**Background**

Plants that pack feed, fertiliser or cement load their trucks by hand. The work is heavy and dusty, and crews are hard to find. They need a gantry robot that takes filled bags from the packing line and lays them on an open truck bed.

**Goals**

- Handle bags of up to 50 kg, about 700 × 450 mm.
- Load at least 500 bags an hour, also at the farthest place on the bed.
- Serve beds up to 13 m long and 2.5 m wide, with floors 1.1 to 1.5 m high, and loads up to 3.3 m above the ground.
- Leave a drive-in lane 3.5 m wide and 4.0 m high.
- Hold bags and load safely if power fails.
- Let fitters reach everything overhead on foot. Floors for them carry 1.5 kN at any point.

**Constraints**

- Twenty machines a year, at a works cost of about 80,000 euros each.
- The bay is 24 m long and 8.5 m wide, with 9.5 m clear height.
- The slab may be drilled for anchors but not cut. Whatever fork-lifts must cross stands no more than 30 mm high. The whole installation weighs at most 8 t.
- Bags arrive flat and in single file from the packer's belt, which ends 1.95 m above the floor, in line with the lane.
- Supply: 380 V, three phases, 50 Hz, from a 63 A socket. Electrical equipment is to IP54, because of the dust.
- The maker is a conveyor and steelwork builder. Its saw takes no rolled H beams, and its mill takes 2.5 m; longer cuts are hired.

The designer's answer:

**Two bags at a time**

At 500 bags an hour, a gripper for one bag has 7.2 s a cycle. From a pick point at the lane's side to mid-bed is 2.7 m. At 2 m/s and 2.5 m/s² that takes 2.15 s, so out and back plus the dip to the pick point (2.3 s) use 6.6 s before a bag is even set down. A pair of bags gives 14.4 s, so the gripper carries two in line: 100 kg.

**A portal on the floor, and a pick point that follows it**

A bridge on a high fixed runway needs columns along 17 m of bay, and rails levelled at 5 m. A portal on floor rails needs neither. It steps along 14 m on a gauge of 5.4 m, with 4,558 mm under its girders.

A fixed pick point would cost up to 13 m of travel for each pair. Instead a 19.7 m belt runs beside the lane, inside the right legs. A feeder car rides on its trestle, towed by the portal, and lifts the bags at 19° onto pick rollers 2,795 mm high. The robot then needs only short steps along the rails.

Crane rail sunk in the slab is ruled out. The rails are 50 × 20 S355 flat bar on a 5 mm sole, 25 mm high in all.

**Portal and drives along the rails**

The legs are 200 mm box with 6 mm walls. They lean 15.5°, which spreads girders 1,060 mm apart to a wheelbase of 3,194 mm. Thin box keeps the weight down.

The girders are rolled 294 × 200 beams, cut and drilled by the stockist. Welded box girders would cost far more hours. Half the trolley's weight, 3.75 kN at mid-span, bends a girder by about 0.5 mm.

About 5 t travel. Starting at 0.4 m/s² takes 2.0 kN, and two gearmotors of 260 N m on 250 mm wheels give over 4 kN. Right-hand wheels steer, and left-hand ones have wider treads to forgive the gauge. Wheels and axles are turned from 42CrMo4 and run in sealed spherical roller bearings.

**Trolley and mast**

A rope hoist would swing. A telescopic mast needs a second set of guides. The hall has the height for a rigid mast, so that is the choice: a folded 4 mm U closed by a face plate, 250 × 150 mm. In a cross start, gripper and bags push its foot sideways with 460 N. Over 3 m that bends it by about 1 mm.

Both axes use bought profile rails, hardened racks and the same 20-tooth pinion.

- **Cross:** 765 kg and the rotor's inertia, worth another 100 kg, ask 2.2 kN at 2.5 m/s². The drive gives 17 N m × 5 × 0.95 / 0.04 m = 2.0 kN steadily, and 5.0 kN in short starts.
- **Lift:** mast, gripper and bags weigh 3.75 kN, which is 15 N m at the motor. It gives 28 N m up to half speed, and its brake holds 50.

Rail seats are tapped bars in lengths that the mill takes. They are finished after welding, on a hired machine, since girders and mast are longer than 2.5 m. The lift carriages sit on a loose 350 × 890 mm plate that bolts to the trolley. So the lift's accurate hole pattern is machined in a small plate, not in the whole weldment.

**Wrist and gripper**

Gripper and bags have about 36 kg m² about the vertical. The wrist's 150 N m turns them at 4 rad/s², while the trolley crosses.

Suction leaks on dusty woven bags, and side clamps drop a soft one. Each bag is therefore scooped by two combs of seven 14 mm stainless rods. They stand 88.9 mm apart, like the 60 mm pick rollers, and pass between them with 7 mm each side. Half a bag and half the hold-down's push at the tine tips ask (245 + 240) N × 0.17 m = 82 N m a jaw. A 63 mm air cylinder gives 107. Beams, arms and plates are aluminium, to spare the lift.

**How the pieces are made**

At twenty machines a year no piece earns a die or a mould. Plates are laser-cut, tubes sawn and mitred, and frames welded, then blasted and painted. Mating faces stay flat and outside the welds. Shafts, hubs and cartridges are turned. Trestle frames and bays are welded singly and bolted together on site. Motors, reducers, guides, racks, cylinders, rollers, bearings and the compressor are bought.

**Cables and air**

Supply and belt cables hang in loops from a wire between two floor columns. One cable chain serves the trolley, a second the mast, and a slack loop of hose the gripper, so the wrist is limited to half a turn either way. The control cabinet and the compressor ride on the bridge.

**Assembly and service**

1. Lay rails and end stops, then stand up wheel boxes, sills, legs and ties.
2. Lift on the bridge, welded complete with decks and railing.
3. Fit the trolley, lower the mast from above, mesh the drives and hang the gripper.
4. Add cabinet, compressor, trestle and feeder car, then the cables.

A caged ladder, a gate and railed walkways lead to drives and cabinet. The mast's cap overhangs two buffers, so it hangs there while its drive is changed.

**Check against the brief**

- **Rate:** to be tested. By calculation the far row on the lowest layer takes 13.8 s a pair, against 14.4, if the wrist's turns and the steps along the rails run during other moves.
- **Bag weight:** met, 50 kg in each half of the gripper. With the accelerations that asks 90 N m a jaw, of the cylinder's 107. A bag's 450 mm fit between side plates 500 mm apart.
- **Bed 13 × 2.5 m:** met, with 14 m of travel and 4.04 m of cross stroke.
- **Bed height:** met. The opening tines sweep down to 1,150 mm. On a 1.1 m bed a bag falls about 120 mm.
- **Load height 3.3 m:** met. With the mast up, the opening tines stay above 3,690 mm.
- **Lane:** met, 3.9 m wide and over 4.4 m high with the trolley parked over the pick rollers, where 3.5 and 4.0 m are asked.
- **Power failure:** missed on the incline, and the rest is to be tested. By calculation the lift brake holds 3.3 times the weight of mast, gripper and bags, and check valves lock the jaws. The incline's motor has no brake yet, and needs one: two bags pull its belt back with 981 N × sin 19° = 319 N, against 291 N of drag on the bed.
- **Overhead access:** missed. Ladder and walkways lead to the bridge, its drives and the cabinet, but fitters can still fall between the girders. The feeder car, up to 3.1 m high, and the festoon wire need a mobile platform. Will the buyer accept one there in place of a walkway? The ladder climbs nearly 5 m, too high to go without fall protection, so a cage surrounds it from 2.9 m above the ground. The walkways are railed only on their outer sides, so beside the open gap between the girders fitters must be tied on. The inner sides must be railed too, clear of the trolley and its cable arm, which will take wider walkways on stronger arms. How wide and how strong has still to be worked out. The trolley runs over the floor before the cabinet, so no railing can close that floor's open end, and fitters there must stay tied on. Anchor points for their lines have still to be added.
- **Floor load:** to be tested. The walkways' 30 mm edge tubes are in two halves that meet at mid-bridge. If they only butted there, one end alone would see 1,500 N × 477 mm / 2,340 mm³ = 306 MPa. So they are welded together, and a bay sees at most 1,500 N × 954 mm / 4 / 2,340 mm³ = 153 MPa. The 3 mm sheet is also too thin at its free edges, on the ladder's landing and where the end decks reach up to 175 mm past their bearers. Bars of 40 × 8 mm, on edge, stiffen the landing and the end decks' outer edges, where they are welded along the end beams. Under the left end deck's inner edge lies a bearer of 60 × 12 mm. With the sheet that is welded on it, it sees 1,500 N × 860 mm / 4 / 2,250 mm³ = 143 MPa. The walkways' sheets meet between two arms, and are welded to each other there. The rear walkway's cable slots leave free edges 340 mm long, without a bar. The floors' sag is to be tested, there first of all.
- **Bay:** met, at 21.1 × 7.6 m and 8.6 m high, at the mast's cable loop, in a bay of 24 × 8.5 m and 9.5 m.
- **Slab:** met. Nothing is cut in, and the rails stand 25 mm high, of 30 allowed.
- **Infeed:** height met. The long belt's top is 1,921 mm up, 29 below the packer's belt, and it runs along the lane. But it lies 2.7 m to the side of mid-bed, so the buyer must say where across the bay the packer's belt ends. If that is elsewhere, a cross transfer has to be added.
- **Mass:** met, estimated at 7.0 t of 8 t. The inner railings and stronger arms must fit into the ton that is left.
- **Supply:** met, 17.8 kW behind a 40 A breaker, on the 63 A socket.
- **Dust:** to be tested. Drive motors, cabinet filters and locks are bought to IP54 or better, and so are cable entry, stop button, plugs, sensors, compressor and valves. The jaw cylinders' reed switches have still to be ordered to match. The welded cabinet with its doors has still to prove as tight.
- **Cost:** not costed. A priced parts list must be set against the 80,000 euros before release. Stockist-cut beams, flat-bar rails, the loose guide plate and bought drives serve it.

Weak spots that remain:

- Open jaws reach 454 mm from the gripper's middle, 229 beyond a bag. Beside a neighbour they must open above its top, and the bag drops by its own thickness. Beside a sideboard they open above the board or leave a gap. The buyer has still to be asked whether that drop and gap will do; if not, the jaws must open in less width.
- A full-speed hit on 100 mm foam buffers would peak near 7 m/s², and the trailing wheels unload at about 5. The end buffers are therefore hydraulic, with 50 mm of stroke. At 80 % of an ideal stop they peak at (0.5 m/s)² / (2 × 0.05 m × 0.8) = 3.1 m/s². If the drives still push with 8.2 kN, the buffers take (625 J + 410 J) / (0.05 m × 0.8) = 25.9 kN, and the 5 t see (25.9 kN − 8.2 kN) / 5 t = 3.5 m/s². The stop posts stand far enough out to leave the 14 m travel whole. To be tested from low speed upward.
- Lifting at full speed takes 3,750 N × 1.2 m/s = 4.5 kW from a 4.4 kW motor, for under two seconds at a time. Its heating is to be tested.
- The long belt pulls 2.8 kN and each queued bag drags 165 N, so 17 would overload it. The control is to stop the infeed well before, at ten bags. For that it needs a sensor at the belt's tail to count them, which isn't drawn yet.
- With the gripper turned across, the last 30 mm of cross travel on the left would touch the side tie, so software bars it.
- The incline motor's slotted foot would reach yield at the motor's peak torque. The inverter is set to cap it at 1.5 times rated.

The model below doesn't have the inner railings, the fitters' anchor points, the incline motor's brake and the sensor at the long belt's tail yet. They hold up its release, and so do the priced parts list and the buyer's answers on the mobile platform, the packer's belt and the bags' drop and gap.

design.py (build123d, millimetres) builds the pieces and their assembly, and ends with product, the parts list, where each made piece names the folder of its shop programs. Its other words: bodies: what moves as one, the first standing still; joins: how the copies of a body hold; joints: a tree, each at 0 in the pose drawn; stops: copies that meet at the end of a range; loops: pins that close a linkage; couples: gears, screws, belts and cables; cables: drawn only; order: each copy with the way it comes from, and how far; show: about six seconds of the product at work; stands: false if it is held, hung or bolted down; mounted: what a wall, door or bench holds; yearly: how many are made in a year; spec: the ratings, loads, sizes and flows of such a product; drives: what moves each axis; tools: tool points with their payload; tolerances: datums, sizes and fits that matter, by piece. Part 1 of 7:

FILE: design.py
"""Gantry robot that loads bags onto trucks. x: across the truck, y: along the rails, z: up.

Plates are built about their middle plane (XY), sawn members along Z from 0, round pieces about Z.
"""
from collections import defaultdict
from contextlib import contextmanager
from math import acos, atan, cos, degrees, pi, radians, sin, tan

from build123d import *


def sind(degrees):
    return sin(radians(degrees))


def cosd(degrees):
    return cos(radians(degrees))


def tand(degrees):
    return tan(radians(degrees))


def box(w, h, wall):
    return {"type": "box", "w": w, "h": h, "wall": wall, "r": 2 * wall}


def tube(d, wall):
    return {"type": "tube", "d": d, "wall": wall}


def flat(w, h):
    return {"type": "rect", "w": w, "h": h}


def rod(d):
    return {"type": "round", "d": d}


def channel(w, h, wall):
    return {"type": "channel", "w": w, "h": h, "wall": wall}


def angle_bar(w, h, wall):
    return {"type": "angle", "w": w, "h": h, "wall": wall}


def grooved(w, h, groove, deep):
    """An aluminium profile with two grooves in each tall face."""
    side = [(w / 2 - sunk, y * h / 4 + edge * groove / 2) for y in BOTH for sunk, edge in ((0, -1), (deep, -1), (deep, 1), (0, 1))]
    half = [(w / 2, -h / 2), *side, (w / 2, h / 2)]
    return {"type": "polygon", "w": w, "h": h, "outline": half + [(-x, -y) for x, y in half]}


def four(x, y):
    """A point and its three mirror images."""
    return [(sx * x, sy * y) for sx in BOTH for sy in BOTH]


def ring(circle, count, start=0):
    """Points on a bolt circle."""
    return [(circle / 2 * cosd(start + 360 * k / count), circle / 2 * sind(start + 360 * k / count)) for k in range(count)]


def row(length, pitch):
    """As many stations as fit a length, centred on it."""
    count = round(length / pitch)
    return [length / 2 + (k - (count - 1) / 2) * pitch for k in range(count)]


BOTH = (-1, 1)
X, Y, Z = Vector(1, 0, 0), Vector(0, 1, 0), Vector(0, 0, 1)
PITCH = {5: 0.8, 6: 1, 8: 1.25, 10: 1.5, 12: 1.75, 14: 2, 16: 2, 18: 1, 20: 2.5}  # M18 is the sensors' fine thread
CLEAR = {5: 5.5, 6: 6.6, 8: 9, 10: 11, 12: 13.5, 14: 15.5, 16: 18, 20: 22}
HEXAGON = {6: (10, 4, 5.2), 8: (13, 5.3, 6.8), 10: (16, 6.4, 8.4), 12: (18, 7.5, 10.8), 14: (21, 8.8, 12.8), 16: (24, 10, 14.8), 20: (30, 12.5, 18)}  # flats, head, nut
CAP_HEAD = {5: (8.5, 4), 6: (10, 5), 8: (13, 6), 12: (18, 10)}  # head, key
CHAIN_PITCH = 12.7  # ISO 606, 08B

# Axes
TRAVEL = (-6600, 7400)  # for a 13 m bed
FEED_X, OVERRUN = 2100, 40  # the pick station lies short of the limit switch and the buffers
CROSS = (-1900, FEED_X + OVERRUN)
LIFT = (-2500, 40)
WRIST = 180
JAW_SWING = 60
PRESS_STROKE = 150

# Rails and end carriages
GAUGE = 5400
RAIL, RAIL_SOLE = dict(flat(50, 20), r=3), flat(180, 5)
RAIL_L, RAIL_LENGTHS, RAIL_ANCHOR_X, RAIL_ANCHOR_PITCH = 5880, 3, 70, 600  # the anchors' nuts stand clear of the wheels' flanges
RAIL_H, RAIL_HEAD = RAIL["h"] + RAIL_SOLE["h"], RAIL["w"]
WHEEL_D, WHEEL_FLANGE_D, WHEEL_W, HUB_D, HUB_W, WHEEL_BORE = 250, 280, 90, 110, 96, 65
GUIDE_TREAD, WIDE_TREAD, TREAD_R = RAIL_HEAD + 4, RAIL_HEAD + 16, 3  # the right wheels steer, the left ones forgive the gauge
AXLE_Z = RAIL_H + WHEEL_D / 2
BEARING_BORE, BEARING_D, BEARING_W, BEARING_AT, BEARING_FLOAT = 60, 110, 34, 69, 0.5  # sealed spherical roller bearing 22212
AXLE_HALF, SEAL_D, SEAL_SEAT, DRIVE_D = 105, 50, 72, 40
WHEEL_KEY, DRIVE_KEY = (18, 11, 80, 7), (12, 8, 80, 5)  # DIN 6885 A: width, height, length, depth in the shaft
BOX_W, BOX_L, BOX_Z, BOX_TOP, CHEEK_T, END_T = 224, 400, RAIL_H + 10, 410, 12, 15  # the nose plates sweep the rail
BOX_H = BOX_TOP - BOX_Z
NOSE_W, BACK_W = 270, 300
CARTRIDGE_SEAT, CARTRIDGE_D, CARTRIDGE_T = 135, 190, 13
CARTRIDGE_CIRCLE = 162
CARTRIDGE_BOLTS, CHEEK_CLAMPS = ring(CARTRIDGE_CIRCLE, 4, 45), ring(CARTRIDGE_CIRCLE, 4)[:3]
SILL = box(200, 300, 6)
SILL_BOLTS = [(sx * 131, z) for sx in BOTH for z in (-140, 0, 120)]
BUFFER_Z, RANGER_Z, LASHING_Z = 175, 80, 265
BUFFER_D, BUFFER_L = 100, 100
# At full speed the portal brings 625 J, and its drives push on with 410: up to 580 J for one of two hydraulic buffers of 680 J
TRAVEL_BUFFER_L, TRAVEL_BUFFER_T, TRAVEL_BUFFER_BOLTS = 200, 12, four(35, 35)
REFLECTOR = (100, 70, 1)
SILL_HOLE, SILL_HOLE_AT = 80, 520  # a hand hole, round
CHEEK_HOLE_Y = 140  # for the sensor's cable
GEARBOX_AT, GEARBOX_W, ARM_T, ARM_REACH = 175, 170, 10, 180
GEARBOX_BOLTS = ring(125, 4, 45)
TRAVEL_MOTOR_D, BELT_MOTOR_D = 144, 176
SLEEVE_PROUD = 3  # the hollow shaft, on each side of its gearbox
DRIVE_SHOULDER, DRIVE_END, DRIVE_KEY_AT = GEARBOX_AT - SLEEVE_PROUD, GEARBOX_AT + GEARBOX_W, GEARBOX_AT + GEARBOX_W / 2
TORQUE_PIN = rod(30)
STOP_POST, STOP_H, STOP_BASE, STOP_T = box(200, 200, 6), 210, 320, 15

# Legs, struts, ties and heads
FLANGE_T, GUSSET_T, CAP_T = 20, 12, 6
LEG_W, LEAN = 200, 15.5
LEG, HEAD_BEAM = box(LEG_W, LEG_W, 6), box(LEG_W, LEG_W, 8)
GIRDER_Y, GIRDER_Z = 530, 4558
HEAD_TOP = GIRDER_Z - FLANGE_T
LEG_FOOT, LEG_TOP = BOX_TOP + 2 * FLANGE_T, HEAD_TOP - LEG_W - 2 * FLANGE_T
WHEEL_Y = GIRDER_Y + (LEG_TOP - LEG_FOOT) * tand(LEAN)
SILL_L = 2 * WHEEL_Y - BOX_L - 4 * END_T
FOOT_PLATE, FOOT_BOLTS, GUSSET_H = (350, 420), four(140, 170) + four(140, 95), 225
LEG_FLANGE, LEG_BOLTS, WASHER_T = (232, 340), four(85, 145), 3
HEAD_L = 1260
SADDLE, SADDLE_BOLTS, SADDLE_GUSSET = (520, 250), four(150, 62) + four(225, 62), 155
TIE_Z, TIE_PLATE, TIE_PLATE_T, TIE_BOLTS = 2035, (LEG_W, 400), 12, four(55, 165)
STRUT, STRUT_X, STRUT_PLATE, STRUT_FOOT = box(LEG_W, 100, 5), 3210, (280, 250), (220, 220)
STRUT_BOLTS, STRUT_FOOT_BOLTS = four(35, 80) + four(105, 80), four(60, 82)
STRUT_Z = TIE_Z + LEG_W / 2 + TIE_PLATE_T
STRUT_RAKE = degrees(atan((STRUT_X - GAUGE / 2) / (HEAD_TOP - STRUT_Z)))

# Bridge
BRIDGE_L, RIB_T = 6720, 10
# Rolled H beams to GB/T 11263: HM 294 x 200 for the girders, HW 200 x 200 for the ties. The saw takes no H section, so the stockist cuts and drills them.
GIRDER_H, GIRDER_W, GIRDER_T, WEB_T, ROOT_R = 294, 200, 12, 8, 13
GIRDER_TOP, WEB_H, GIRDER_EDGE = GIRDER_Z + GIRDER_H, GIRDER_H - 2 * GIRDER_T, GIRDER_Y + GIRDER_W / 2
DECK_PANEL = BRIDGE_L / 3
BAY, BAYS = 954, 7
STATIONS = [(k - BAYS / 2) * BAY for k in range(BAYS + 1)]
END_BEAM = channel(250, 80, 8)
BRACKET_W, KNEE_DROP, KNEE_ANGLE, KNEE_FOOT = 30, 212, 38, (60, 76, 6)
BRACKET, ARM_FOOT = box(BRACKET_W, BRACKET_W, 3), (40, 56, 6)  # both feet of a bracket are welded on a stiffener's edge
DECK_EDGE = {-1: 965, 1: 1110}  # front and rear walkway
DECK_T, DECK_IN, END_DECK_W = 3, 590, 610
DECK_Z = GIRDER_TOP + DECK_T
BEARER, BEARER_X, BEARER_Y = flat(60, 12), (2935, 3155), (-380, 0, 380)
EDGE_BAR = flat(8, 40)  # on edge, under the free edges of the sheets
POST, TOP_RAIL, KNEE_RAIL = tube(38, 3), tube(32, 2), tube(27, 2)
POST_INSET, SIDE_POST_Y, TOP_RAIL_H, KNEE_RAIL_H, RAIL_SHORT, CORNER_POST_H = 25, 500, 1154, (412, 800), 16.5, 1176
POST_FOOT = (70, 48, 6)
POST_Z = DECK_Z + POST_FOOT[2]
POST_Y = {side: side * (DECK_EDGE[side] - POST_INSET) for side in BOTH}
SIDE_SPAN, FRONT_SPAN = POST_Y[1] - POST_Y[-1], BAYS * BAY / 2
TOE_BOARD, TOE_Z = flat(90, DECK_T), 4938
LADDER_X, LADDER_Y, LADDER_W, LADDER_Z, RUNG_PITCH, RUNGS = 2545, 1480, 450, (710, 5980), 325, 12
STILE, RUNG = box(25, 40, 2), rod(24)
RUNG_L = LADDER_W - STILE["w"]
TOE_ROOM, STEPS, STEP_L, STEP_LUG_X = 150, 3, 300, 80
CAGE_D, CAGE_OFF, CAGE_HOOP, CAGE_HOOPS, CAGE_PITCH = 750, 304, flat(6, 50), 4, 1008  # its axis lies 304 behind the stiles
CAGE_BAR, CAGE_BARS, CAGE_BAR_ANGLE = rod(16), 6, 41
CAGE_L = (CAGE_HOOPS - 1) * CAGE_PITCH + CAGE_HOOP["h"]
GATEWAY = {sx: LADDER_X + (LADDER_W + sx * (LADDER_W + STILE["w"] + TOP_RAIL["d"])) / 2 for sx in BOTH}  # its two posts
REAR_SPAN, SHORT_SPAN = GATEWAY[-1] - STATIONS[0], STATIONS[-1] - GATEWAY[1]
LANDING_L = LADDER_Y - STILE["h"] / 2 - DECK_EDGE[1]
LANDING_RAIL_L, LANDING_RAIL_H = LADDER_Y + STILE["h"] / 2 - POST_Y[1], (480, 940)
GATE_W, GATE_H, GATE_TUBE, GATE_OFF, GATE_Z = GATEWAY[1] - GATEWAY[-1], 580, 25, 40, 810  # ISO 14122-3
SERVICE_X, SERVICE_T, SERVICE_SLOT = (1950, 2770), 8, (2400, -166, 122)  # the floor before the cabinet, slotted for the trolley's skirt
DECK_SLOT, DECK_SLOT_AT = (340, 70), (825, 685)  # cables pass under the walkway
TROUGH, TROUGH_L, TROUGH_X, TROUGH_Y = channel(150, 40, 3), 2600, -2400, 720

# Profile rails to ISO 12090-1: rail width, height, waist; height over the block, its gap, width, length, steel length, hole spacing
GUIDE_35 = dict(w=34, h=29, waist=25, top=55, gap=7.5, block=70, long=112, steel=80, holes=50)
GUIDE_30 = dict(w=28, h=26, waist=20.5, top=45, gap=6, block=60, long=97, steel=70, holes=40)
GUIDE_PITCH, GUIDE_SINK, BLOCK_THREAD = 80, 12, 12
SEAT_STOCK, SEAT_SINK, SEAT_R = 4, 1, 12  # milled off the welded pads of bridge and mast, and into the trolley's plates

# Racks, pinions and servo drives
MODULE, TEETH, PRESSURE_ANGLE, BACKLASH = 4, 20, 20, 0.2
TOOTH, PITCH_R = pi * MODULE, MODULE * TEETH / 2
RACK_TEETH, RACK_W, RACK_HOLE_AT, RACK_SINK = 72, 30, 16, 10
RACK_L = RACK_TEETH * TOOTH
RACK_PITCH = RACK_L / 4
PINION_W, PINION_HUB_D, PINION_HUB_L, PINION_BORE, PINION_AT = 32, 60, 20, 32, 66
PINION_KEY_W, PINION_KEY_TOP, SET_SCREW_AT = 10, 19, PINION_W + PINION_HUB_L / 2
OUTPUT_THREAD = (1 - PINION_AT, 29 - PINION_AT)  # DIN 332 D, M12
REDUCER_W, REDUCER_L, REDUCER_PILOT, REDUCER_BOLTS = 115, 145, 110, ring(130, 4, 45)
MOTOR_FLANGE_T = 12
CROSS_SERVO = dict(face=180, long=240, pilot=114.3, circle=200, screw=12, shaft=35, out=79, key=10)
LIFT_SERVO = dict(CROSS_SERVO, long=280)
WRIST_SERVO = dict(face=80, long=160, pilot=70, circle=90, screw=6, shaft=19, out=35, key=6)

# Trolley
CROSS_PAD, CROSS_PADS, CROSS_RAIL_L, CROSS_RAIL_X = flat(50, 16), 2, 4800, -2280  # pads in lengths that the mill takes
CROSS_RACK_PAD, CROSS_RACKS = flat(20, 26), 5
CROSS_PINION = (420, -392)
CROSS_RACK_X = CROSS_PINION[0] - 177 * TOOTH
TROLLEY_X, TROLLEY_W, TROLLEY_T = (-450, 520), 1160, 20
TROLLEY_Z = GIRDER_TOP + CROSS_PAD["h"] + GUIDE_35["top"] - SEAT_SINK
TROLLEY_TOP = TROLLEY_Z + TROLLEY_T
TROLLEY_RIB, TROLLEY_RIB_L, TROLLEY_WINDOW = flat(60, 30), 830, (320, 160)
CROSS_BLOCKS = four(250, GIRDER_Y)
TROLLEY_CLAMPS = four(250, 220)  # they hold it on the mill
CROSS_SWITCHES, CROSS_SLOW_SWITCH = [(-330, 480), (325, 480)], (-390, 445)
CROSS_BUFFER_Z, CROSS_STOP, STOP_GUSSET_L = 4955, (BUFFER_D, 160), 100
STRIKER, STRIKER_X = (BUFFER_D, BUFFER_D, 20), (TROLLEY_X[0], 350)
CROSS_STOP_X = {sx: reach + x + sx * (STRIKER[2] + BUFFER_L) for sx, reach, x in zip(BOTH, CROSS, STRIKER_X)}
SKIRT_W, SKIRT_Z, SKIRT_TOP, SKIRT_BACK, SKIRT_T, SKIRT_BACK_TOP = 350, 4390, 5280, 95, 12, 5005
SKIRT_FLANGE, SKIRT_NECK, SKIRT_HORN, SKIRT_PLAY, SHELF_Z = flat(35, 20), 70, 60, 0.4, SKIRT_TOP + 2
SKIRT_FLANGE_X, GUIDE_BOLT_Z = (SKIRT_W - SKIRT_FLANGE["w"]) / 2 - SKIRT_T, (30, 120, 210, 450, 630, 770, 860)
HAND_HOLE_Z, GUIDE_BOLTS = 205, [(sx * SKIRT_FLANGE_X, z) for z in GUIDE_BOLT_Z for sx in BOTH]
LIFT_BLOCKS = [(sx * 90, z) for sx in BOTH for z in (4463, 5230)]
GUIDE_SEATS = [(x, z - SKIRT_Z) for x, z in LIFT_BLOCKS]
LIFT_PINION = (24, 5040)  # x, z
LIFT_SWITCHES, LIFT_SLOW_SWITCH = [(70, 4975), (-70, 4975)], (0, 4975)  # x, z
UPRIGHT, UPRIGHT_X, UPRIGHT_H, STAY_FOOT, STAY_H = box(50, 50, 3), -375, 2400, 125, 2000
STAY_LEAN, STAY_LUG = 2, (55, 40, 6)
FLAG = (40, 40, 12)
# A long flag begins this far before each buffer and lasts through its stroke. Too fast there, the axis is stopped at peak force: in 400 and 120
CROSS_SLOW, LIFT_SLOW, BUFFER_STROKE = 500, 200, 60

# Mast and wrist
MAST, MAST_Z, MAST_FOOT_T, MAST_CAP_T = box(250, 150, 4), 4220, 15, 20
MAST_SLOT, MAST_SLOTS = (115, 70), range(4725, 7800, 207)  # in each side
FACE_SLOT, FACE_SLOT_X, FACE_SLOTS = (100, 24), 56, range(4600, 7850, 320)  # in pairs, beside the rails
RATING_PLATE, RATING_Z = (110, 80, 1), 4300
LIFT_PAD, LIFT_PADS, LIFT_RACK_PAD, LIFT_RACKS = flat(40, 12), 3, flat(20, 12), 3  # pads in lengths that the mill takes
LIFT_RAIL_L, LIFT_RAIL_Z, LIFT_RAIL_X = 3600, 4250, LIFT_BLOCKS[-1][0]
LIFT_RACK_Z = LIFT_PINION[1] - 10 * TOOTH
PAD_FACE = MAST["h"] / 2 + LIFT_PAD["h"]
SKIRT_FRONT = PAD_FACE + GUIDE_30["top"] - SEAT_SINK
# At full speed mast, bags and rotor bring 750 J down onto two buffers of 700 J, and 460 J up onto one
LIFT_BUFFER, BUFFER_SEAT_W, BUFFER_SEAT_Z = 80, 90, SKIRT_Z + 20
SHELF_Y, BUFFER_SEAT_Y = -SKIRT_FRONT - 1 - BUFFER_SEAT_W / 2, SKIRT_BACK + SKIRT_T + BUFFER_SEAT_W / 2
SHELF_BUFFERS = [(sx * LIFT_RAIL_X, 0) for sx in BOTH]
MAST_STOP, MAST_STOP_PAD, MAST_STOP_BOLTS = flat(100, 50), (230, 80), (-30, 0, 30)
MAST_TOP = SHELF_Z + TROLLEY_T + LIFT_BUFFER - LIFT[0]
MAST_START = MAST_Z + MAST_FOOT_T
MAST_L = MAST_TOP - MAST_START
RACK_STOP, RACK_STOP_H = flat(30, 30), 40
HOSE_HOLE, HOSE_Z, CAP_HOLE_X = 50, 4270, -80
CYCLO_PILOT, CYCLO_FLANGE_T, CYCLO_UP, CYCLO_DOWN = 116, 20, 30, 52
CYCLO_SCREWS, OUTPUT_SCREWS, OUTPUT_PILOT = ring(132, 8, 22.5), ring(60, 6), 40
TOOL_BOLTS, TOOL_DOWELS, DOWEL_D = ring(140, 6, 30), ring(140, 2), 8  # gripper flange: circle 140, six M10, two dowels 8 H7
TOOL_Z, TOOL_D, SPOOL_D, SPOOL_BORE, SPOOL_ROOF = 4080, 165, 100, 82, 12
SPOOL_H = MAST_Z - CYCLO_DOWN - TOOL_Z

# Gripper: two clamshells in line. A jaw is built shut, its x outward and its y up from the shaft.
ALU_T, SHIM_T = 15, 2
BEAM, BEAM_X, BEAM_L = flat(20, 40), 85, 1400
BEAM_TOP = TOOL_Z - ALU_T
FINGERS, FINGER_PITCH = 7, 7 * CHAIN_PITCH  # the pick rollers' pitch
SHELL_Y, SHAFT_X, SHAFT_Z, SHAFT_L, SHAFT_D = 4.5 * FINGER_PITCH, 218, 3955, 600, 20
SHAFT_BODY_D, SHAFT_COLLAR_D, JAW_JOURNAL = 30, 25, SHAFT_D + 0.01  # ground to k5
ARM_Y = SHAFT_L / 2 - ALU_T / 2
END_BAR, END_BAR_L, END_BAR_TOP = grooved(20, 40, 6, 3), 536, BEAM_TOP - BEAM["h"]
END_BAR_Y, YOKE_Y = ARM_Y - (ALU_T + END_BAR["w"]) / 2 - SHIM_T, 53
PILLOW_W, PILLOW_H, PILLOW_D, PILLOW_SCREWS = 84, END_BAR_TOP - END_BAR["h"] - SHAFT_Z, 58, (-32, 32)
TOP_BAR, TOP_BAR_L = flat(20, 20), 400
JAW_BEARING_D, JAW_BEARING_W, JAW_SHOULDER_D = 42, 12, 36  # 6004
JAW_SEAT_D = JAW_BEARING_D - 0.02  # N7 housing seat for the 6004
PIN_D, JAW_HUB_D, LEVER_PIN_D, LEVER_HUB_D = 6, 40, 8, 50
BAR, BAR_L, BAR_OUT, BAR_DROP, BAR_SCREWS = flat(40, 30), 610, 55, 160, (-12, 12)
CLAMP_REACH, CLAMP_SCREW_AT, CLAMP_SLIT, ELBOW = 36, 24, 4, (88, -50)
FINGER_D, FINGER_DROP, TINE_L, FINGER_BEND = 14, 245, 225, 30
FINGER_PIN_D = 4  # it holds each finger in its bar, and aims it
FINGER_AT = [(k - (FINGERS - 1) / 2) * FINGER_PITCH for k in range(FINGERS)]
SIDE_PLATE, SIDE_WINDOW, SIDE_SCREWS = (520, 130, 3), (48, 72), [k * FINGER_PITCH for k in (-2.5, -0.5, 0.5, 2.5)]
SIDE_PLATE_DROP = BAR_DROP + BAR["h"] - SIDE_PLATE[1] / 2
LEVER_L, CYLINDER_LEAN, EYE_D, BUSH_D = 74, 28, 16, 18
TRUNNION_D, TRUNNION_W, TRUNNION_BUSH_D = 20, 90, 23  # ISO 15552, MT5
PRESS = 0.05  # of the bushes; spring pins, sold 0.25 over their hole, are drawn solid and with this much
LEVER_OPEN = 180 - CYLINDER_LEAN + JAW_SWING / 2
STROKE, CYLINDER_W, CYLINDER_CAP, CYLINDER_L, ROD_OUT, CLEVIS_L = 75, 75, 24, 140, 37, 64
CYLINDER_BORE = 63
ROD_DRAWN = STROKE / 2 + LEVER_L * sind(JAW_SWING / 2)
EYE_X, EYE_Z = SHAFT_X + LEVER_L * cosd(LEVER_OPEN), SHAFT_Z + LEVER_L * sind(LEVER_OPEN)
TRUNNION_OFF = CLEVIS_L + ROD_OUT + ROD_DRAWN + CYLINDER_CAP / 2
TRUNNION_X, TRUNNION_Z = EYE_X + TRUNNION_OFF * sind(CYLINDER_LEAN), EYE_Z + TRUNNION_OFF * cosd(CYLINDER_LEAN)
PRESS_BODY, PRESS_Z, PRESS_SCREWS, PRESS_YOKE_T = (112, 48, PRESS_STROKE + 37), 3970, four(17, 25), 10
PRESS_Y = YOKE_Y - ALU_T / 2 - PRESS_BODY[1] / 2
PRESS_PLATE, PRESS_PAD_T, PRESS_PLATE_SCREWS = (200, 400, 4), 5, four(18, 12)
PRESS_BORE, PRESS_GUIDES = 32, [(-39, 0), (39, 0)]
VALVE_X, VALVE_SCREWS = -285, four(55, 40)

# Cabinet and compressor
CABINET, CABINET_AT, SHEET_T, SHEET_R, RETURN_W = (470, 1100, 1204), (3065, 50), 2, 2, 30
CABINET_BOLTS = [(x - CABINET_AT[0], y - CABINET_AT[1]) for x in BEARER_X for y in BEARER_Y[::2]]
VENT, VENT_Z, ENTRY, ENTRY_Z = 200, (420, 1000), (340, 70), 110
EYES = four(185, 500)
DOOR_FRAME, MULLION, MULLION_LUG, APRON_H = flat(30, 6), flat(60, 6), (60, 44, 6), 170  # the doors swing over the cross stops
OPENING = (CABINET[1] - 2 * RETURN_W - 2 * DOOR_FRAME["w"], CABINET[2] - APRON_H - 2 * DOOR_FRAME["w"])
JAMB_Y, LINTEL_Z = [(size + DOOR_FRAME["w"]) / 2 for size in OPENING]
DOOR_Z, MULLION_SCREW = (APRON_H + CABINET[2]) / 2, MULLION_LUG[1] / 4
DOOR, DOOR_GAP, DOOR_SEAM, GASKET = (522, OPENING[1] + 40, 3), 4, 8, (10, 6)  # the lock squeezes the foam by a third
DOOR_Y, DOOR_SWING = (DOOR_SEAM + DOOR[0]) / 2, {-1: 142, 1: 138}  # they open as far as the railing
HINGE_D, HINGE_L, HINGE_PIN_D, HINGE_LIFT, HINGE_Z = 12, 60, 7, 22, 380
LOCK_Y, LOCK_D, LOCK_CAM = 60, 22, (45, 20, 3)
LOCK_GRIP = DOOR[2] + DOOR_GAP + MULLION["h"]
PANEL, PANEL_BOLTS, SPACER = (900, 920, 5), four(420, 430), (40, 40, 20)
DIN_RAIL_L, DIN_RAIL_Y, DIN_SCREWS = 760, (-185, -350), (-365, 365)  # top-hat rail EN 60715, 35 x 7.5
LARGE_DRIVE, SMALL_DRIVE, INVERTER = (110, 250, 210), (70, 160, 180), (80, 180, 150)
BREAKER, STOP_STATION, STATION_PLATE, STATION_Z = (54, 85, 75), (68, 68, 53), (80, 120, 8), 1230
EARTH_AT = {"panel": (370, -420), "door": (190, 0), "floor": (-60, -480), "deck": (265, 400)}
STRIP_AT, TOOTHED_T = 14, 0.7  # a drive's terminal strip, above its lower edge
PANEL_UNITS = {  # size, and places on the panel
    "Servo drive": (LARGE_DRIVE, [(-300, 305), (-150, 305)]),
    "Wrist drive": (SMALL_DRIVE, [(0, 305)]),
    "Inverter": (INVERTER, [(130 * k, 20) for k in range(-2, 2)]),
    "Belt inverter": (INVERTER, [(260, 20)]),
}
WALL_UNITS = {  # outside, on the rear wall, facing the ladder's gateway
    "Servo resistor": ((95, 490, 120), [(-170, 700)]),
    "Travel resistor": ((60, 300, 80), [(-75, 605), (0, 605)]),
    "Isolator": ((100, 180, 90), [(110, 700)]),
}
STOP_BUTTON, BUTTON_HOLE = (110, 960), 22.3  # IEC 60947-5-1
RAIL_UNITS = {  # size, rail, places along it
    "PLC": ((260, 100, 80), 0, [200]),
    "Safety relay": ((90, 100, 115), 0, [20]),
    "Power supply": ((65, 125, 115), 0, [-80]),
    "Contactor": ((55, 85, 95), 0, [-210, -280]),
    "Main breaker": (BREAKER, 1, [-325]),
    "Servo breaker": (BREAKER, 1, [-270, -215]),
    "Branch breaker": (BREAKER, 1, [-160, -105, -50, 5]),
    "Terminal row": ((280, 50, 45), 1, [195]),
}
TANK_D, TANK_L, TANK_H, TANK_Y, TANK_FOOT_T = 310, 1000, 225, -220, 5
TANK_X, PUMP_BOLTS = sum(BEARER_X) / 2, [(x, 200 + y) for x, y in four(104, 65)]
TANK_BOLTS = [(x - TANK_X, y - TANK_Y) for x in BEARER_X for y in BEARER_Y[:2]]
AIR_PORT, AIR_PORT_L, AIR_PORT_PITCH, DUMP_VALVE_L = 21, 12, 25.4 / 14, 90  # ISO 228, G 1/2

# Trestle conveyor
FEED_HALF, TUBE_W = 385, 50
FEED_OUT, FEED_IN = FEED_HALF + TUBE_W / 2, FEED_HALF - TUBE_W / 2
FRAME_TUBE, LIGHT_TUBE, BRACE, SIDE_BEAM = box(TUBE_W, TUBE_W, 2.5), box(40, 40, 2), channel(40, 40, 3), channel(100, TUBE_W, 5)
FRAME_PITCH, BRACED_BAYS, LAST_FRAME = 2400, 7, 8500
TAIL_BAY = 2150  # bags of 700 come on in line, over the tail drum; at the end of travel 880 of belt are left ahead of the incline
FRAME_Y = [LAST_FRAME - BRACED_BAYS * FRAME_PITCH - TAIL_BAY] + [LAST_FRAME - k * FRAME_PITCH for k in range(BRACED_BAYS, -1, -1)]
TRESTLE_H, CROSS_TUBE_Z, SOLE = 1920, (60, 820, 1625), (100, 140, 6)
POST_HEAD, POST_BOLT_Y, POST_BOLT_IN = (TUBE_W, 150, 8), 55, 5  # the frames are bolted under the beams
BRACE_X, BRACE_Z, BRACE_RISE, BRACE_END = 375, {-1: 105, 1: 165}, 1570, 25  # the height of its lower bolt, by the side that it starts from
BRACE_LUG, BRACE_LUG_L, BRACE_EYE = flat(8, 60), 85, 60
BRACE_SKEW = degrees(atan(2 * BRACE_X / (FRAME_PITCH - TUBE_W)))  # the two braces of a bay cross, one over the other
BRACE_ANGLE = degrees(atan(BRACE_RISE / ((FRAME_PITCH - TUBE_W) / cosd(BRACE_SKEW) - 2 * BRACE_EYE)))
BRACE_SPAN = BRACE_RISE / sind(BRACE_ANGLE)
BELT_Z, BEAM_UNDER = TRESTLE_H - SIDE_BEAM["w"] / 2, TRESTLE_H - SIDE_BEAM["w"]
POST_TOP = BEAM_UNDER - POST_HEAD[2]
FISH_PLATE, FISH_BOLTS, EDGE_HOLE_PITCH = (160, 74, 10), four(50, 22), 300
DRUM, DRUM_D, DRUM_CROWN, DRUM_L = tube(89, 4), 96, 1.5, 710  # 96 over the crowned lagging
TAIL_PAST, HEAD_PAST, BEAM_PAST = 220, 500, 80  # the head drum's bearings lie beyond the ladder's travel
DRUM_HUB, DRUM_HUB_D, DRUM_KEY, SLEEVE_KEY = (10, 20), 56, (8, 7, 28, 4), (8, 7, 80, 4)  # DIN 6885 A
SHAFT, DRUM_SHAFT_HALF = rod(30), 452  # a bearing's 1,600 N bend it with 60 MPa
DRUM_SHAFT_D, DRUM_KEY_FLOOR = SHAFT["d"] - 0.04, SHAFT["d"] / 2 - DRUM_KEY[3]  # ground to slide through hubs and bearings
DRUM_KEY_AT, DRUM_KEYWAY = (DRUM_L + DRUM_HUB[1] - DRUM_HUB[0]) / 2, DRUM_KEY_FLOOR + DRUM_KEY[1] + 0.3
LONG_BELT_L = FRAME_Y[-1] - FRAME_Y[0] + TAIL_PAST + HEAD_PAST
BELT_W, BELT_T, BED_T = 660, 3, 3
BELT_ROLLER_D, BELT_GEARBOX_AT = 40, FEED_OUT + GEARBOX_AT - BOX_W / 2
RETURN_Z = BELT_Z - (DRUM_D + BELT_ROLLER_D) / 2 - BELT_T
HANGER, HANGER_Y, HANGER_AT, HANGER_Z, HANGER_BAY = channel(100, 40, 5), -640, 105, 1450, 4  # two on each side, under the beams
HANGER_X, HANGER_BOLT_Y = FEED_IN + HANGER["h"] / 2, HANGER_AT + HANGER["w"] / 2 + 20
HANGER_HEAD, HANGER_FOOT = (TUBE_W, 2 * HANGER_BOLT_Y + 40, POST_HEAD[2]), (TUBE_W, 2 * HANGER_AT + HANGER["w"], 10)
BEND_D, TENSION_SLIDE, SLIDE_EYE, SLIDE_THREAD = 60, flat(80, HANGER["h"]), 20, 26  # between them a roller draws up to 380 of belt down into a loop
BEND_Z = BELT_Z - (DRUM_D + BEND_D) / 2 - BELT_T
TENSION_Z = BEND_Z - 40
UNIT_BOLTS, UNIT_T, INSERT_D, GRUB_AT, SHAFT_HOLE = (-58.5, 58.5), 14, 40, 35, 45  # UCFL206
INCLINE_TAKE_UP = dict(stroke=(-25, 25), bolts=(115, 195), long=250, screw=80)  # measured from the idler
TAIL_TAKE_UP = dict(stroke=(-15, 265), bolts=(120, 270), long=560, screw=300)  # 1.3 % of the long belt's centres
TAKE_UP_T, BEAM_SHORT, JACK_BLOCK = 20, 42, (50, 32, 20)
CHAIN_AT, CHAIN_SPAN, CHAIN_SLIDE, CHAIN_W, CHAIN_H = 480, 15.5 * CHAIN_PITCH, 12, 17, 10
SPROCKET_D, SPROCKET_HUB_D, SPROCKET_PIN, SPROCKET_KEY_AT, MOTOR_OFF, MOTOR_PLATE_T = 60, 52, 15, CHAIN_AT - 10, 31, 6
MOTOR_BOLTS, MOTOR_HOLE, CHAIN_ANGLE = four(42, 42), 80, 52  # the hole passes a sprocket of 76.5 over its teeth
MOTOR_AT, MOTOR_X = (CHAIN_SPAN * cosd(CHAIN_ANGLE), CHAIN_SPAN * sind(CHAIN_ANGLE)), CHAIN_AT + MOTOR_OFF
STANDOFF = rod(25)

# Feeder car: the incline on its triangular base, coupled to the pick station. On the incline a place is (uphill from the nose roller, above the idler's middle).
CASTOR_D, CASTOR_H, TOW_Y = 50, 65, (-400, 400)
TOW_X, TOW_PIN, TOW_PIN_H, TOW_LINK_W, CAR_FLOAT = 2645, rod(30), 100, 80, 25
CAR_UNDER = TRESTLE_H + CASTOR_H
CAR_TOP = CAR_UNDER + TUBE_W
BOLSTER, BOLSTER_Y = box(80, 30, 2), (-2130, -940)
BASE_TOP, BASE_Y, HIGH_POST_Y, PICK_POST_Y = CAR_TOP + BOLSTER["h"], (-2480, -880), -905, (-620, 1300)
PICK_L, COUPLING_X, COUPLING_Z = PICK_POST_Y[1] - PICK_POST_Y[0] + TUBE_W, 330, CAR_UNDER + BOLSTER["h"] / 2
COUPLING_ENDS = (BOLSTER_Y[1] + BOLSTER["w"] / 2, PICK_POST_Y[0] - TUBE_W / 2)
COUPLING_REACH, COUPLING = (COUPLING_ENDS[1] - COUPLING_ENDS[0]) / 2, flat(TUBE_W, 6)
INCLINE, INCLINE_L, INCLINE_BELT_T = 19, 2450, 2
SLOPE_TOP, SLOPE_END = -90, 2370  # the base's sloping tube; its capped foot stands on the sill
SIDE_RAIL_X, SIDE_RAIL_UNDER, SIDE_RAIL_S = 395, 41, (18, 2520)
SIDE_RAIL_IN, SIDE_RAIL_OUT, SIDE_RAIL_TOP = SIDE_RAIL_X - TUBE_W / 2, SIDE_RAIL_X + TUBE_W / 2, SIDE_RAIL_UNDER + TUBE_W
PROP_X, PROP_S, PROP_PAD, PROP_FOOT_T, PROP_BOLTS = 390, (950, 1500, 2050), (120, 40, 15), 6, [(-44, 0), (44, 0)]
PROP_BASE = SLOPE_TOP + PROP_PAD[2] + PROP_FOOT_T
NOSE_Y, NOSE_Z, NOSE_D, NOSE_CHEEK_L, NOSE_CHEEK_T = -3170, 1940, 25, 110, SIDE_RAIL_IN - FEED_IN  # the roller's axis stands 19 above the long belt
NOSE_AT, NOSE_LEG, NOSE_LEG_Y, NOSE_FOOT = (0, (DRUM_D - NOSE_D) / 2), (60, 145, 8), -2740, (60, 74, 8)
SLOPE_HEEL = (BASE_TOP - NOSE_Z - (SLOPE_TOP - TUBE_W - NOSE_AT[1]) * cosd(INCLINE)) / sind(INCLINE)
SLOPE_START = SLOPE_HEEL + DECK_T
INCLINE_DRUM_AT = (290, -12)
SNUB_AT = [(INCLINE_DRUM_AT[0] + side * 66, 18) for side in BOTH]  # they wrap the belt 199 degrees round the drum
SIDE_CHEEK_T, SIDE_CHEEK_UNDER, HEAD_CHEEK_L = SIDE_BEAM["wall"], -55, 330
BRACKET_S, BRACKET_L, BRACKET_TOP, BRACKET_FOOT = 400, 170, 205, (90, PROP_FOOT_T)
BRACKET_BASE = SIDE_RAIL_TOP + PROP_PAD[2] + BRACKET_FOOT[1]
BAG_GUIDE, BAG_GUIDE_TOP, GUIDE_RIB, GUIDE_RIB_S = angle_bar(50, 110, 4), 172, flat(20, 6), (600, 1250)
BAG_GUIDE_AT, BAG_GUIDE_L, FLARE, FLARE_L = 535, {-1: 1000, 1: 520}, 20, 200
BAG_GUIDE_X, BAG_GUIDE_RANGE = 250, (225, 255)  # set to the bag's width, in the arms' slots
GUIDE_POST, GUIDE_POST_AT, GUIDE_ARM, GUIDE_SCREWS = flat(70, 25), 830, (185, 70, 6), (-18, 18)
GUIDE_POST_H = BAG_GUIDE_TOP - BAG_GUIDE["wall"] - GUIDE_ARM[2] - SIDE_RAIL_TOP
PICK_MID, PICK_TOP, PICK_Y = 2475, 2650, (-740, 1365)
ROLLER_D, ROLLER_Z, ROLLER_SPROCKET_D, SPINDLE_AF = 60, 2765, 48, 11  # 14 teeth, so that 28 links join two neighbours
ROLLER_Y = [k * FINGER_PITCH for k in range(-8, 16)]
DRIVEN_ROLLER, ROW_CHAIN_AT, PICK_CHAIN_AT = 18, 440, 421  # the motor's chain wraps this roller and the next
COMB_AT, COMB_T, COMB_BOLTS, COMB_UNDER, COMB_TAB = 455, 6, (-500, 350, 1200), PICK_TOP + TUBE_W, 36
# One sensor reports a bag on the incline, two at the entry space the bags and check their height, and the last starts the ramp that stops them
SENSOR_POST, SENSOR_POST_H, SENSOR_LINE, SENSOR_SCREWS = angle_bar(40, 40, 5), 370, 23, (12, 38)
SENSOR_Y, INCLINE_SENSOR_AT, SENSOR_HOLES = (ROLLER_Y[1], ROLLER_Y[15]), (-1130, 2655), (ROLLER_Z - COMB_UNDER, 155, 330)
SENSOR_LUG = (40, 50, 10)

# Cables
SUPPLY_D, MAINS_D, POWER_D, MOTOR_D = 24, 18, 12, 11  # 5 x 10 mm2 in rubber; 4 x 10, 4 x 4 and 4 x 2.5 mm2
BUS_D, SIGNAL_D, SENSOR_D, AIR_D, PLUG_D = 10, 7, 5, 14, 110
UNDER_DECK, LEG_DROP_X = (GIRDER_TOP - 50, GIRDER_TOP - 75), 2980  # two layers of cables; the legs' go down between saddle and strut
FESTOON_X, FESTOON_Z, FESTOON_SAG, HALL_END = 4040, 5600, 930, 9700
FESTOON_TOW_Z = FESTOON_Z - 400  # the towing arm and its cables pass under the sagging wire
HANGERS = (2500, 4100, 5940, 7390, 8140, 8750, 9130, 9500)
WIRE_D, WIRE_UP, WIRE_STUD = 6, 70, 30
COLUMN, COLUMN_H, WIRE_LUG = box(80, 160, 4), FESTOON_Z + 20, (60, 180, 15)
WIRE_ENDS, WIRE_LUG_EYE = {-1: TRAVEL[0], 1: HALL_END + SUPPLY_D / 2}, WIRE_LUG[1] / 2 - 25
WIRE_L = WIRE_ENDS[1] - WIRE_ENDS[-1]
LOOP_X, LOOP_H, LOOP_BEND, CARRIER_H, CARRIER_START = -1525, 260, 125, 44, -200  # the cable chains
CARRIER_X, CARRIER_Z = UPRIGHT_X + (UPRIGHT["w"] + CARRIER_H) / 2, DECK_Z + TROUGH["wall"] + CARRIER_H / 2
LIFT_CARRIER_Z = TROLLEY_TOP + STAY_H + 230
LOOP_TOP = LIFT_CARRIER_Z - LIFT[0] / 2 + LOOP_BEND + 25
CHAIN_ANCHOR, ANCHOR_SCREWS, CHAIN_END_T = (50, 100, 10), [(0, -36), (0, 36)], 3
GLAND_L = 30
CONDUIT_D, WRIST_LOOP_Y, WRIST_LOOP_Z, GEARMOTOR_GLAND = 40, 320, 4560, (175, 0, 148)


def leg_y(z):
    """How far a leg's middle stands from the portal's at height z."""
    return GIRDER_Y + (LEG_TOP - z) * tand(LEAN)


def incline_z(y, h):
    """Height of the line that runs h above the incline's middle."""
    return NOSE_Z + (y - NOSE_Y) * tand(INCLINE) + (h - NOSE_AT[1]) / cosd(INCLINE)


# ---------------------------------------------------------------- features

STANDING = (Align.CENTER, Align.CENTER, Align.MIN)


def at(origin, z=Z, x=None):
    """A place, by where the piece's Z and X point."""
    return Plane(origin, x_dir=x, z_dir=z).location


def lay(origin, x, y):
    """A place, by where the piece's X and Y point."""
    return at(origin, Vector(x).cross(Vector(y)), x)


def disc(d, z0, z1, mode=Mode.ADD):
    with Locations((0, 0, z0)):
        Cylinder(d / 2, z1 - z0, align=STANDING, mode=mode)


def block(w, h, z0, z1, centre=(0, 0), mode=Mode.ADD):
    with Locations((*centre, z0)):
        Box(w, h, z1 - z0, align=STANDING, mode=mode)


def bore(d, z0, z1):
    disc(d, z0, z1, Mode.SUBTRACT)


def drill(spots, d, way=-Z, depth=None):
    """Holes from the spots along a way; right through, both ways, without a depth."""
    with Locations(*[at(spot, way) for spot in spots]):
        if depth:
            bore(d, 0, depth)
        else:
            Hole(d / 2)


def slot(spots, d, travel, angle=0):
    """Slotted holes through a plate."""
    with BuildSketch() as slots:
        with Locations(*spots):
            SlotCenterToCenter(travel, d, rotation=angle)
    extrude(slots.sketch, FLANGE_T, both=True, mode=Mode.SUBTRACT)


def tap_blind(spots, m, way, depth):
    """Blind threads, the tap drill three pitches deeper."""
    core, deep = round(m - PITCH[m], 1), depth + 3 * PITCH[m]
    with Locations(*[at(spot, way) for spot in spots]):
        bore(m, 0, depth)
        bore(core, 0, deep)
        with Locations((0, 0, deep)):
            Cone(core / 2, 0, 0.3 * core, align=STANDING, mode=Mode.SUBTRACT)


def hexagon(flats, z0, z1, mode=Mode.ADD):
    with BuildSketch(Plane.XY.offset(z0)) as outline:
        RegularPolygon(flats / 2, 6, major_radius=False)
    extrude(outline.sketch, z1 - z0, mode=mode)


def sawn(section, length, start=0, end=0, bevel=0):
    """A length of stock section; start and end are its mitres, and bevel tilts both cuts the other way."""
    kind, wall = section["type"], section.get("wall")
    spare = 2 * section.get("w", 0) if start or end else 0
    with BuildPart() as member:
        with BuildSketch(Plane.XY.offset(-spare)):
            if kind in ("round", "tube"):
                Circle(section["d"] / 2)
                if wall:
                    Circle(section["d"] / 2 - wall, mode=Mode.SUBTRACT)
            elif kind == "box":
                RectangleRounded(section["w"], section["h"], section["r"])
                RectangleRounded(section["w"] - 2 * wall, section["h"] - 2 * wall, section["r"] - wall, mode=Mode.SUBTRACT)
            elif "r" in section:
                RectangleRounded(section["w"], section["h"], section["r"])
            elif kind == "rect":
                Rectangle(section["w"], section["h"])
            elif kind == "polygon":
                Polygon(*section["outline"], align=None)
            elif kind == "channel":
                Rectangle(section["w"], section["h"], align=(Align.CENTER, Align.MIN))
                with Locations((0, wall)):
                    Rectangle(section["w"] - 2 * wall, section["h"], align=(Align.CENTER, Align.MIN), mode=Mode.SUBTRACT)
            else:
                Rectangle(section["w"], section["h"], align=Align.MIN)
                with Locations((wall, wall)):
                    Rectangle(section["w"], section["h"], align=Align.MIN, mode=Mode.SUBTRACT)
        extrude(amount=length + 2 * spare)
        if spare:
            split(bisect_by=Plane((0, 0, 0), z_dir=(-tand(start), -tand(bevel), 1)), keep=Keep.TOP)
            split(bisect_by=Plane((0, 0, length), z_dir=(-tand(end), -tand(bevel), 1)), keep=Keep.BOTTOM)
    return member.part


def plate(w, h, t, holes=(), d=0):
    """A rectangular plate with one size of hole."""
    with BuildPart() as piece:
        with BuildSketch():
            Rectangle(w, h)
        extrude(amount=t / 2, both=True)
        if holes:
            drill(holes, d)
    return piece.part


def cut_plate(t, *corners, holes=(), d=0):
    """A plate of any straight-sided outline, with one size of hole."""
    with BuildPart() as piece:
        with BuildSketch():
            Polygon(*corners, align=None)
        extrude(amount=t / 2, both=True)
        if holes:
            drill(holes, d)
    return piece.part


def turned(outside, inside=()):
    """A round piece from its outer and inner profiles, (diameter, z) with z rising."""
    inside = inside or [(0, outside[0][1]), (0, outside[-1][1])]
    with BuildPart() as piece:
        with BuildSketch(Plane.XZ):
            Polygon(*[(d / 2, z) for d, z in [*outside, *inside[::-1]]], align=None)
        revolve(axis=Axis.Z)
    return piece.part


# ---------------------------------------------------------------- standard parts

def make_bolt(m, length):
    with BuildPart() as bolt:
        hexagon(HEXAGON[m][0], 0, HEXAGON[m][1])
        disc(m, -length, 0)
    return bolt.part


def make_nut(m):
    with BuildPart() as nut:
        hexagon(HEXAGON[m][0], 0, HEXAGON[m][2])
        Hole(m / 2)
    return nut.part


def make_screw(m, length):
    with BuildPart() as screw:
        disc(CAP_HEAD[m][0], 0, m)
        disc(m, -length, 0)
        hexagon(CAP_HEAD[m][1], 0.45 * m, m, Mode.SUBTRACT)
    return screw.part


def make_button_screw():
    with BuildPart() as screw:
        add(turned([(6, -12), (6, 0), (10.5, 0), (10.5, 0.8), (8.5, 2.4), (5.5, 3.3)]))
        hexagon(4, 1.2, 3.3, Mode.SUBTRACT)
    return screw.part


def make_stud():
    return turned([(6, 0), (6, 11.4), (4.8, 12)])


def make_set_screw(m, length):
    with BuildPart() as screw:
        add(turned([(m - 2 * PITCH[m], -length), (m, PITCH[m] - length), (m, 0)]))
        hexagon(m / 2, -m / 2, 0, Mode.SUBTRACT)
    return screw.part


def make_pin(d, length):
    return turned([(d - 1.2, 0), (d, 0.6), (d, length - 0.6), (d - 1.2, length)])


def make_ring(inside, outside, width):
    return turned([(outside, 0), (outside, width)], [(inside, 0), (inside, width)])


def make_key(size):
    """It lies along Z and stands on x = 0."""
    with BuildPart() as key:
        with BuildSketch(Plane.YZ):
            SlotOverall(size[2], size[0], rotation=90)
        extrude(amount=size[1])
    return key.part


def make_buffer(d, length, m, stud):
    with BuildPart() as buffer:
        disc(d, 0, length)
        fillet(buffer.edges().sort_by(Axis.Z)[-1], d / 8)
        disc(m, -stud, 0)
    return buffer.part


def make_travel_buffer():
    """Hydraulic, with its rod out, on a square flange."""
    with BuildPart() as buffer:
        block(BUFFER_D, BUFFER_D, 0, TRAVEL_BUFFER_T)
        disc(45, 0, 135)
        disc(18, 135, TRAVEL_BUFFER_L - 10)
        disc(40, TRAVEL_BUFFER_L - 10, TRAVEL_BUFFER_L)
        drill(TRAVEL_BUFFER_BOLTS, CLEAR[12])
    return buffer.part


def make_sensor(reach):
    """An M18 barrel with its lock nut on z = 0 and an M12 plug behind; it looks along -Z."""
    with BuildPart() as sensor:
        disc(18, -reach, 60 - reach)
        hexagon(24, 0, 4)
        disc(12, 60 - reach, 72 - reach)
    return sensor.part


def make_distance_sensor():
    """It screws in from outside and looks along +Z."""
    with BuildPart() as sensor:
        disc(18, -45, 12)
        hexagon(24, 0, 4)
        disc(12, -57, -45)
    return sensor.part


def guide_bar(size, length, play=0):
    w, waist, h = size["w"] / 2 + play, size["waist"] / 2 + play, size["h"]
    with BuildPart() as bar:
        with BuildSketch(Plane.YZ):
            Polygon((0, 0), (w, 0), (w, 0.45 * h), (waist, 0.58 * h), (waist, 0.68 * h), (w, 0.8 * h), (w, h + play), (0, h + play), align=None)
            mirror(about=Plane.YZ)
        extrude(amount=length / 2, both=True)
    return bar.part


def make_guide_rail(size, length):
    with BuildPart() as rail:
        add(guide_bar(size, length))
        with Locations(*[(x - length / 2, 0, size["h"]) for x in row(length, GUIDE_PITCH)]):
            CounterBoreHole(CLEAR[8] / 2, 7, GUIDE_SINK)
    return rail.part


def block_holes(size):
    return four(size["holes"] / 2, size["holes"] / 2)


def block_seat(size):
    """Length and width of the flat that a block is screwed to."""
    return size["steel"] + SEAT_R, size["block"] + SEAT_R


def sink_seats(spots, w, h):
    with BuildSketch(Plane.XY.offset(-TROLLEY_T / 2)) as seats:
        with Locations(*spots):
            RectangleRounded(w, h, SEAT_R)
    extrude(seats.sketch, SEAT_SINK, mode=Mode.SUBTRACT)


def make_guide_block(size):
    with BuildPart() as carriage:
        block(size["steel"], size["block"], size["gap"], size["top"])
        block(size["long"], size["block"] - 2, size["gap"], size["top"] - 2)  # end caps and wipers
        add(guide_bar(size, size["long"], 0.1), mode=Mode.SUBTRACT)
        drill([(*spot, size["top"]) for spot in block_holes(size)], 8, depth=BLOCK_THREAD)
    return carriage.part


def make_rack(lengths):
    """Matched lengths, butted along X, their pitch line on y = 0; each end lies in the middle of a gap."""
    length = lengths * RACK_L
    tip, root = TOOTH / 4 - MODULE * tand(PRESSURE_ANGLE), TOOTH / 4 + 1.25 * MODULE * tand(PRESSURE_ANGLE)
    back, floor = MODULE - RACK_W, -1.25 * MODULE
    tooth = [(root, floor), (tip, MODULE), (-tip, MODULE), (-root, floor)]
    with BuildPart() as rack:
        with BuildSketch():
            Polygon((0, floor), (0, back), (length, back), (length, floor), *[(middle + x, y) for middle in row(length, TOOTH)[::-1] for x, y in tooth], align=None)
        extrude(amount=RACK_W)
        with Locations(*[(x, -RACK_HOLE_AT, RACK_W) for x in row(length, RACK_PITCH)]):
            CounterBoreHole(CLEAR[8] / 2, 7, RACK_SINK)
    return rack.part


def motor_holes(size):
    return ring(size["circle"], 4, 45)

def make_servo(size):
    """Flange on z = 0; stator, brake and encoder behind it."""
    face, length = size["face"], size["long"]
    with BuildPart() as case:
        with BuildSketch():
            RectangleRounded(face, face, face / 10)
        extrude(amount=MOTOR_FLANGE_T)
        with BuildSketch(Plane.XY.offset(MOTOR_FLANGE_T)):
            RegularPolygon(0.48 * face, 8, major_radius=False, rotation=22.5)
        extrude(amount=0.8 * length - MOTOR_FLANGE_T)
        disc(0.8 * face, 0.8 * length, length - 20)
        with Locations((face / 5, 0), (-face / 5, 0)):  # power and encoder sockets
            disc(face / 5, length - 20, length)
        disc(size["pilot"] - 0.04, -3, 0)
        drill([(*spot, 0) for spot in motor_holes(size)], CLEAR[size["screw"]], Z, MOTOR_FLANGE_T)
        bore(size["shaft"] + 0.1, -3, 0.75 * length)
        bore(face / 2 + 1, 20, 0.6 * length)
    return case.part


def make_servo_rotor(size):
    with BuildPart() as rotor:
        disc(size["shaft"], -size["out"], 0.75 * size["long"] - 1)
        disc(size["face"] / 2, 20.05, 0.6 * size["long"] - 0.05)
        block(5, size["key"], 3 - size["out"], -8, (size["shaft"] / 2, 0))
    return rotor.part


def keyed_socket(motor, flange):
    """The bore and keyway that take a servo's shaft, below its flange."""
    floor = flange - motor["out"] - 2
    bore(motor["shaft"] + 0.02, floor, flange)
    block(5.6, motor["key"], floor, flange, (motor["shaft"] / 2, 0), Mode.SUBTRACT)


def make_reducer(motor):
    """Planetary reducer, frame 115: output face on z = 0, the motor's plate on top."""
    with BuildPart() as case:
        with BuildSketch():
            RectangleRounded(REDUCER_W, REDUCER_W, 10)
        extrude(amount=MOTOR_FLANGE_T)
        drill(REDUCER_BOLTS, CLEAR[8])
        disc(REDUCER_PILOT - 0.04, -12, 0)
        disc(105, 0, REDUCER_L)
        with BuildSketch(Plane.XY.offset(REDUCER_L)):
            RectangleRounded(motor["face"], motor["face"], motor["face"] / 10)
        extrude(amount=-20)
        drill([(*spot, REDUCER_L) for spot in motor_holes(motor)], motor["screw"], depth=20)
        bore(motor["pilot"], REDUCER_L - 4, REDUCER_L)
        bore(50, -12, REDUCER_L)
        bore(90, 2, 60)
        bore(60, 80, 96)
    return case.part


def make_reducer_output():
    with BuildPart() as output:
        disc(89.9, 2.05, 59.95)  # planet carrier
        disc(49.9, PINION_W + PINION_HUB_L - PINION_AT, 3)
        disc(PINION_BORE - 0.02, 1 - PINION_AT, 0)
        block(8, PINION_KEY_W, 6 - PINION_AT, -17, (PINION_KEY_TOP - 4, 0))
        bore(12, *OUTPUT_THREAD)
    return output.part


def make_reducer_input(motor):
    with BuildPart() as sun:
        disc(49.9, 60.05, REDUCER_L - 6)  # sun shaft
        disc(59.9, 80.05, 95.95)  # its bearing
        keyed_socket(motor, REDUCER_L)
    return sun.part


# ---------------------------------------------------------------- rails and end carriages

def make_rail():
    return sawn(RAIL, RAIL_L)


def make_rail_sole():
    with BuildPart() as sole:
        add(sawn(RAIL_SOLE, RAIL_L))
        drill([(sx * RAIL_ANCHOR_X, 0, z) for sx in BOTH for z in row(RAIL_L, RAIL_ANCHOR_PITCH)], CLEAR[12], Y)
    return sole.part


def make_stop_base():
    return plate(STOP_BASE, STOP_BASE, STOP_T, four(130, 130), CLEAR[20])


def make_stop_post():
    return sawn(STOP_POST, STOP_H)


def make_tube_cap():
    with BuildPart() as cap:
        with BuildSketch():
            RectangleRounded(LEG_W, LEG_W, LEG["r"])
        extrude(amount=CAP_T / 2, both=True)
        Hole(3)  # vent
    return cap.part


def wheel_outside(tread):
    half = [(WHEEL_D, tread / 2), (WHEEL_FLANGE_D, tread / 2), (WHEEL_FLANGE_D, WHEEL_W / 2 - 3), (WHEEL_FLANGE_D - 6, WHEEL_W / 2), (HUB_D + 10, WHEEL_W / 2), (HUB_D, HUB_W / 2)]
    return [(d, -z) for d, z in half[::-1]] + half


WHEEL_INSIDE = [(WHEEL_BORE + 2, -HUB_W / 2), (WHEEL_BORE, 1 - HUB_W / 2), (WHEEL_BORE, HUB_W / 2)]
WHEEL_KEYWAY = WHEEL_BORE / 2 + 4.4
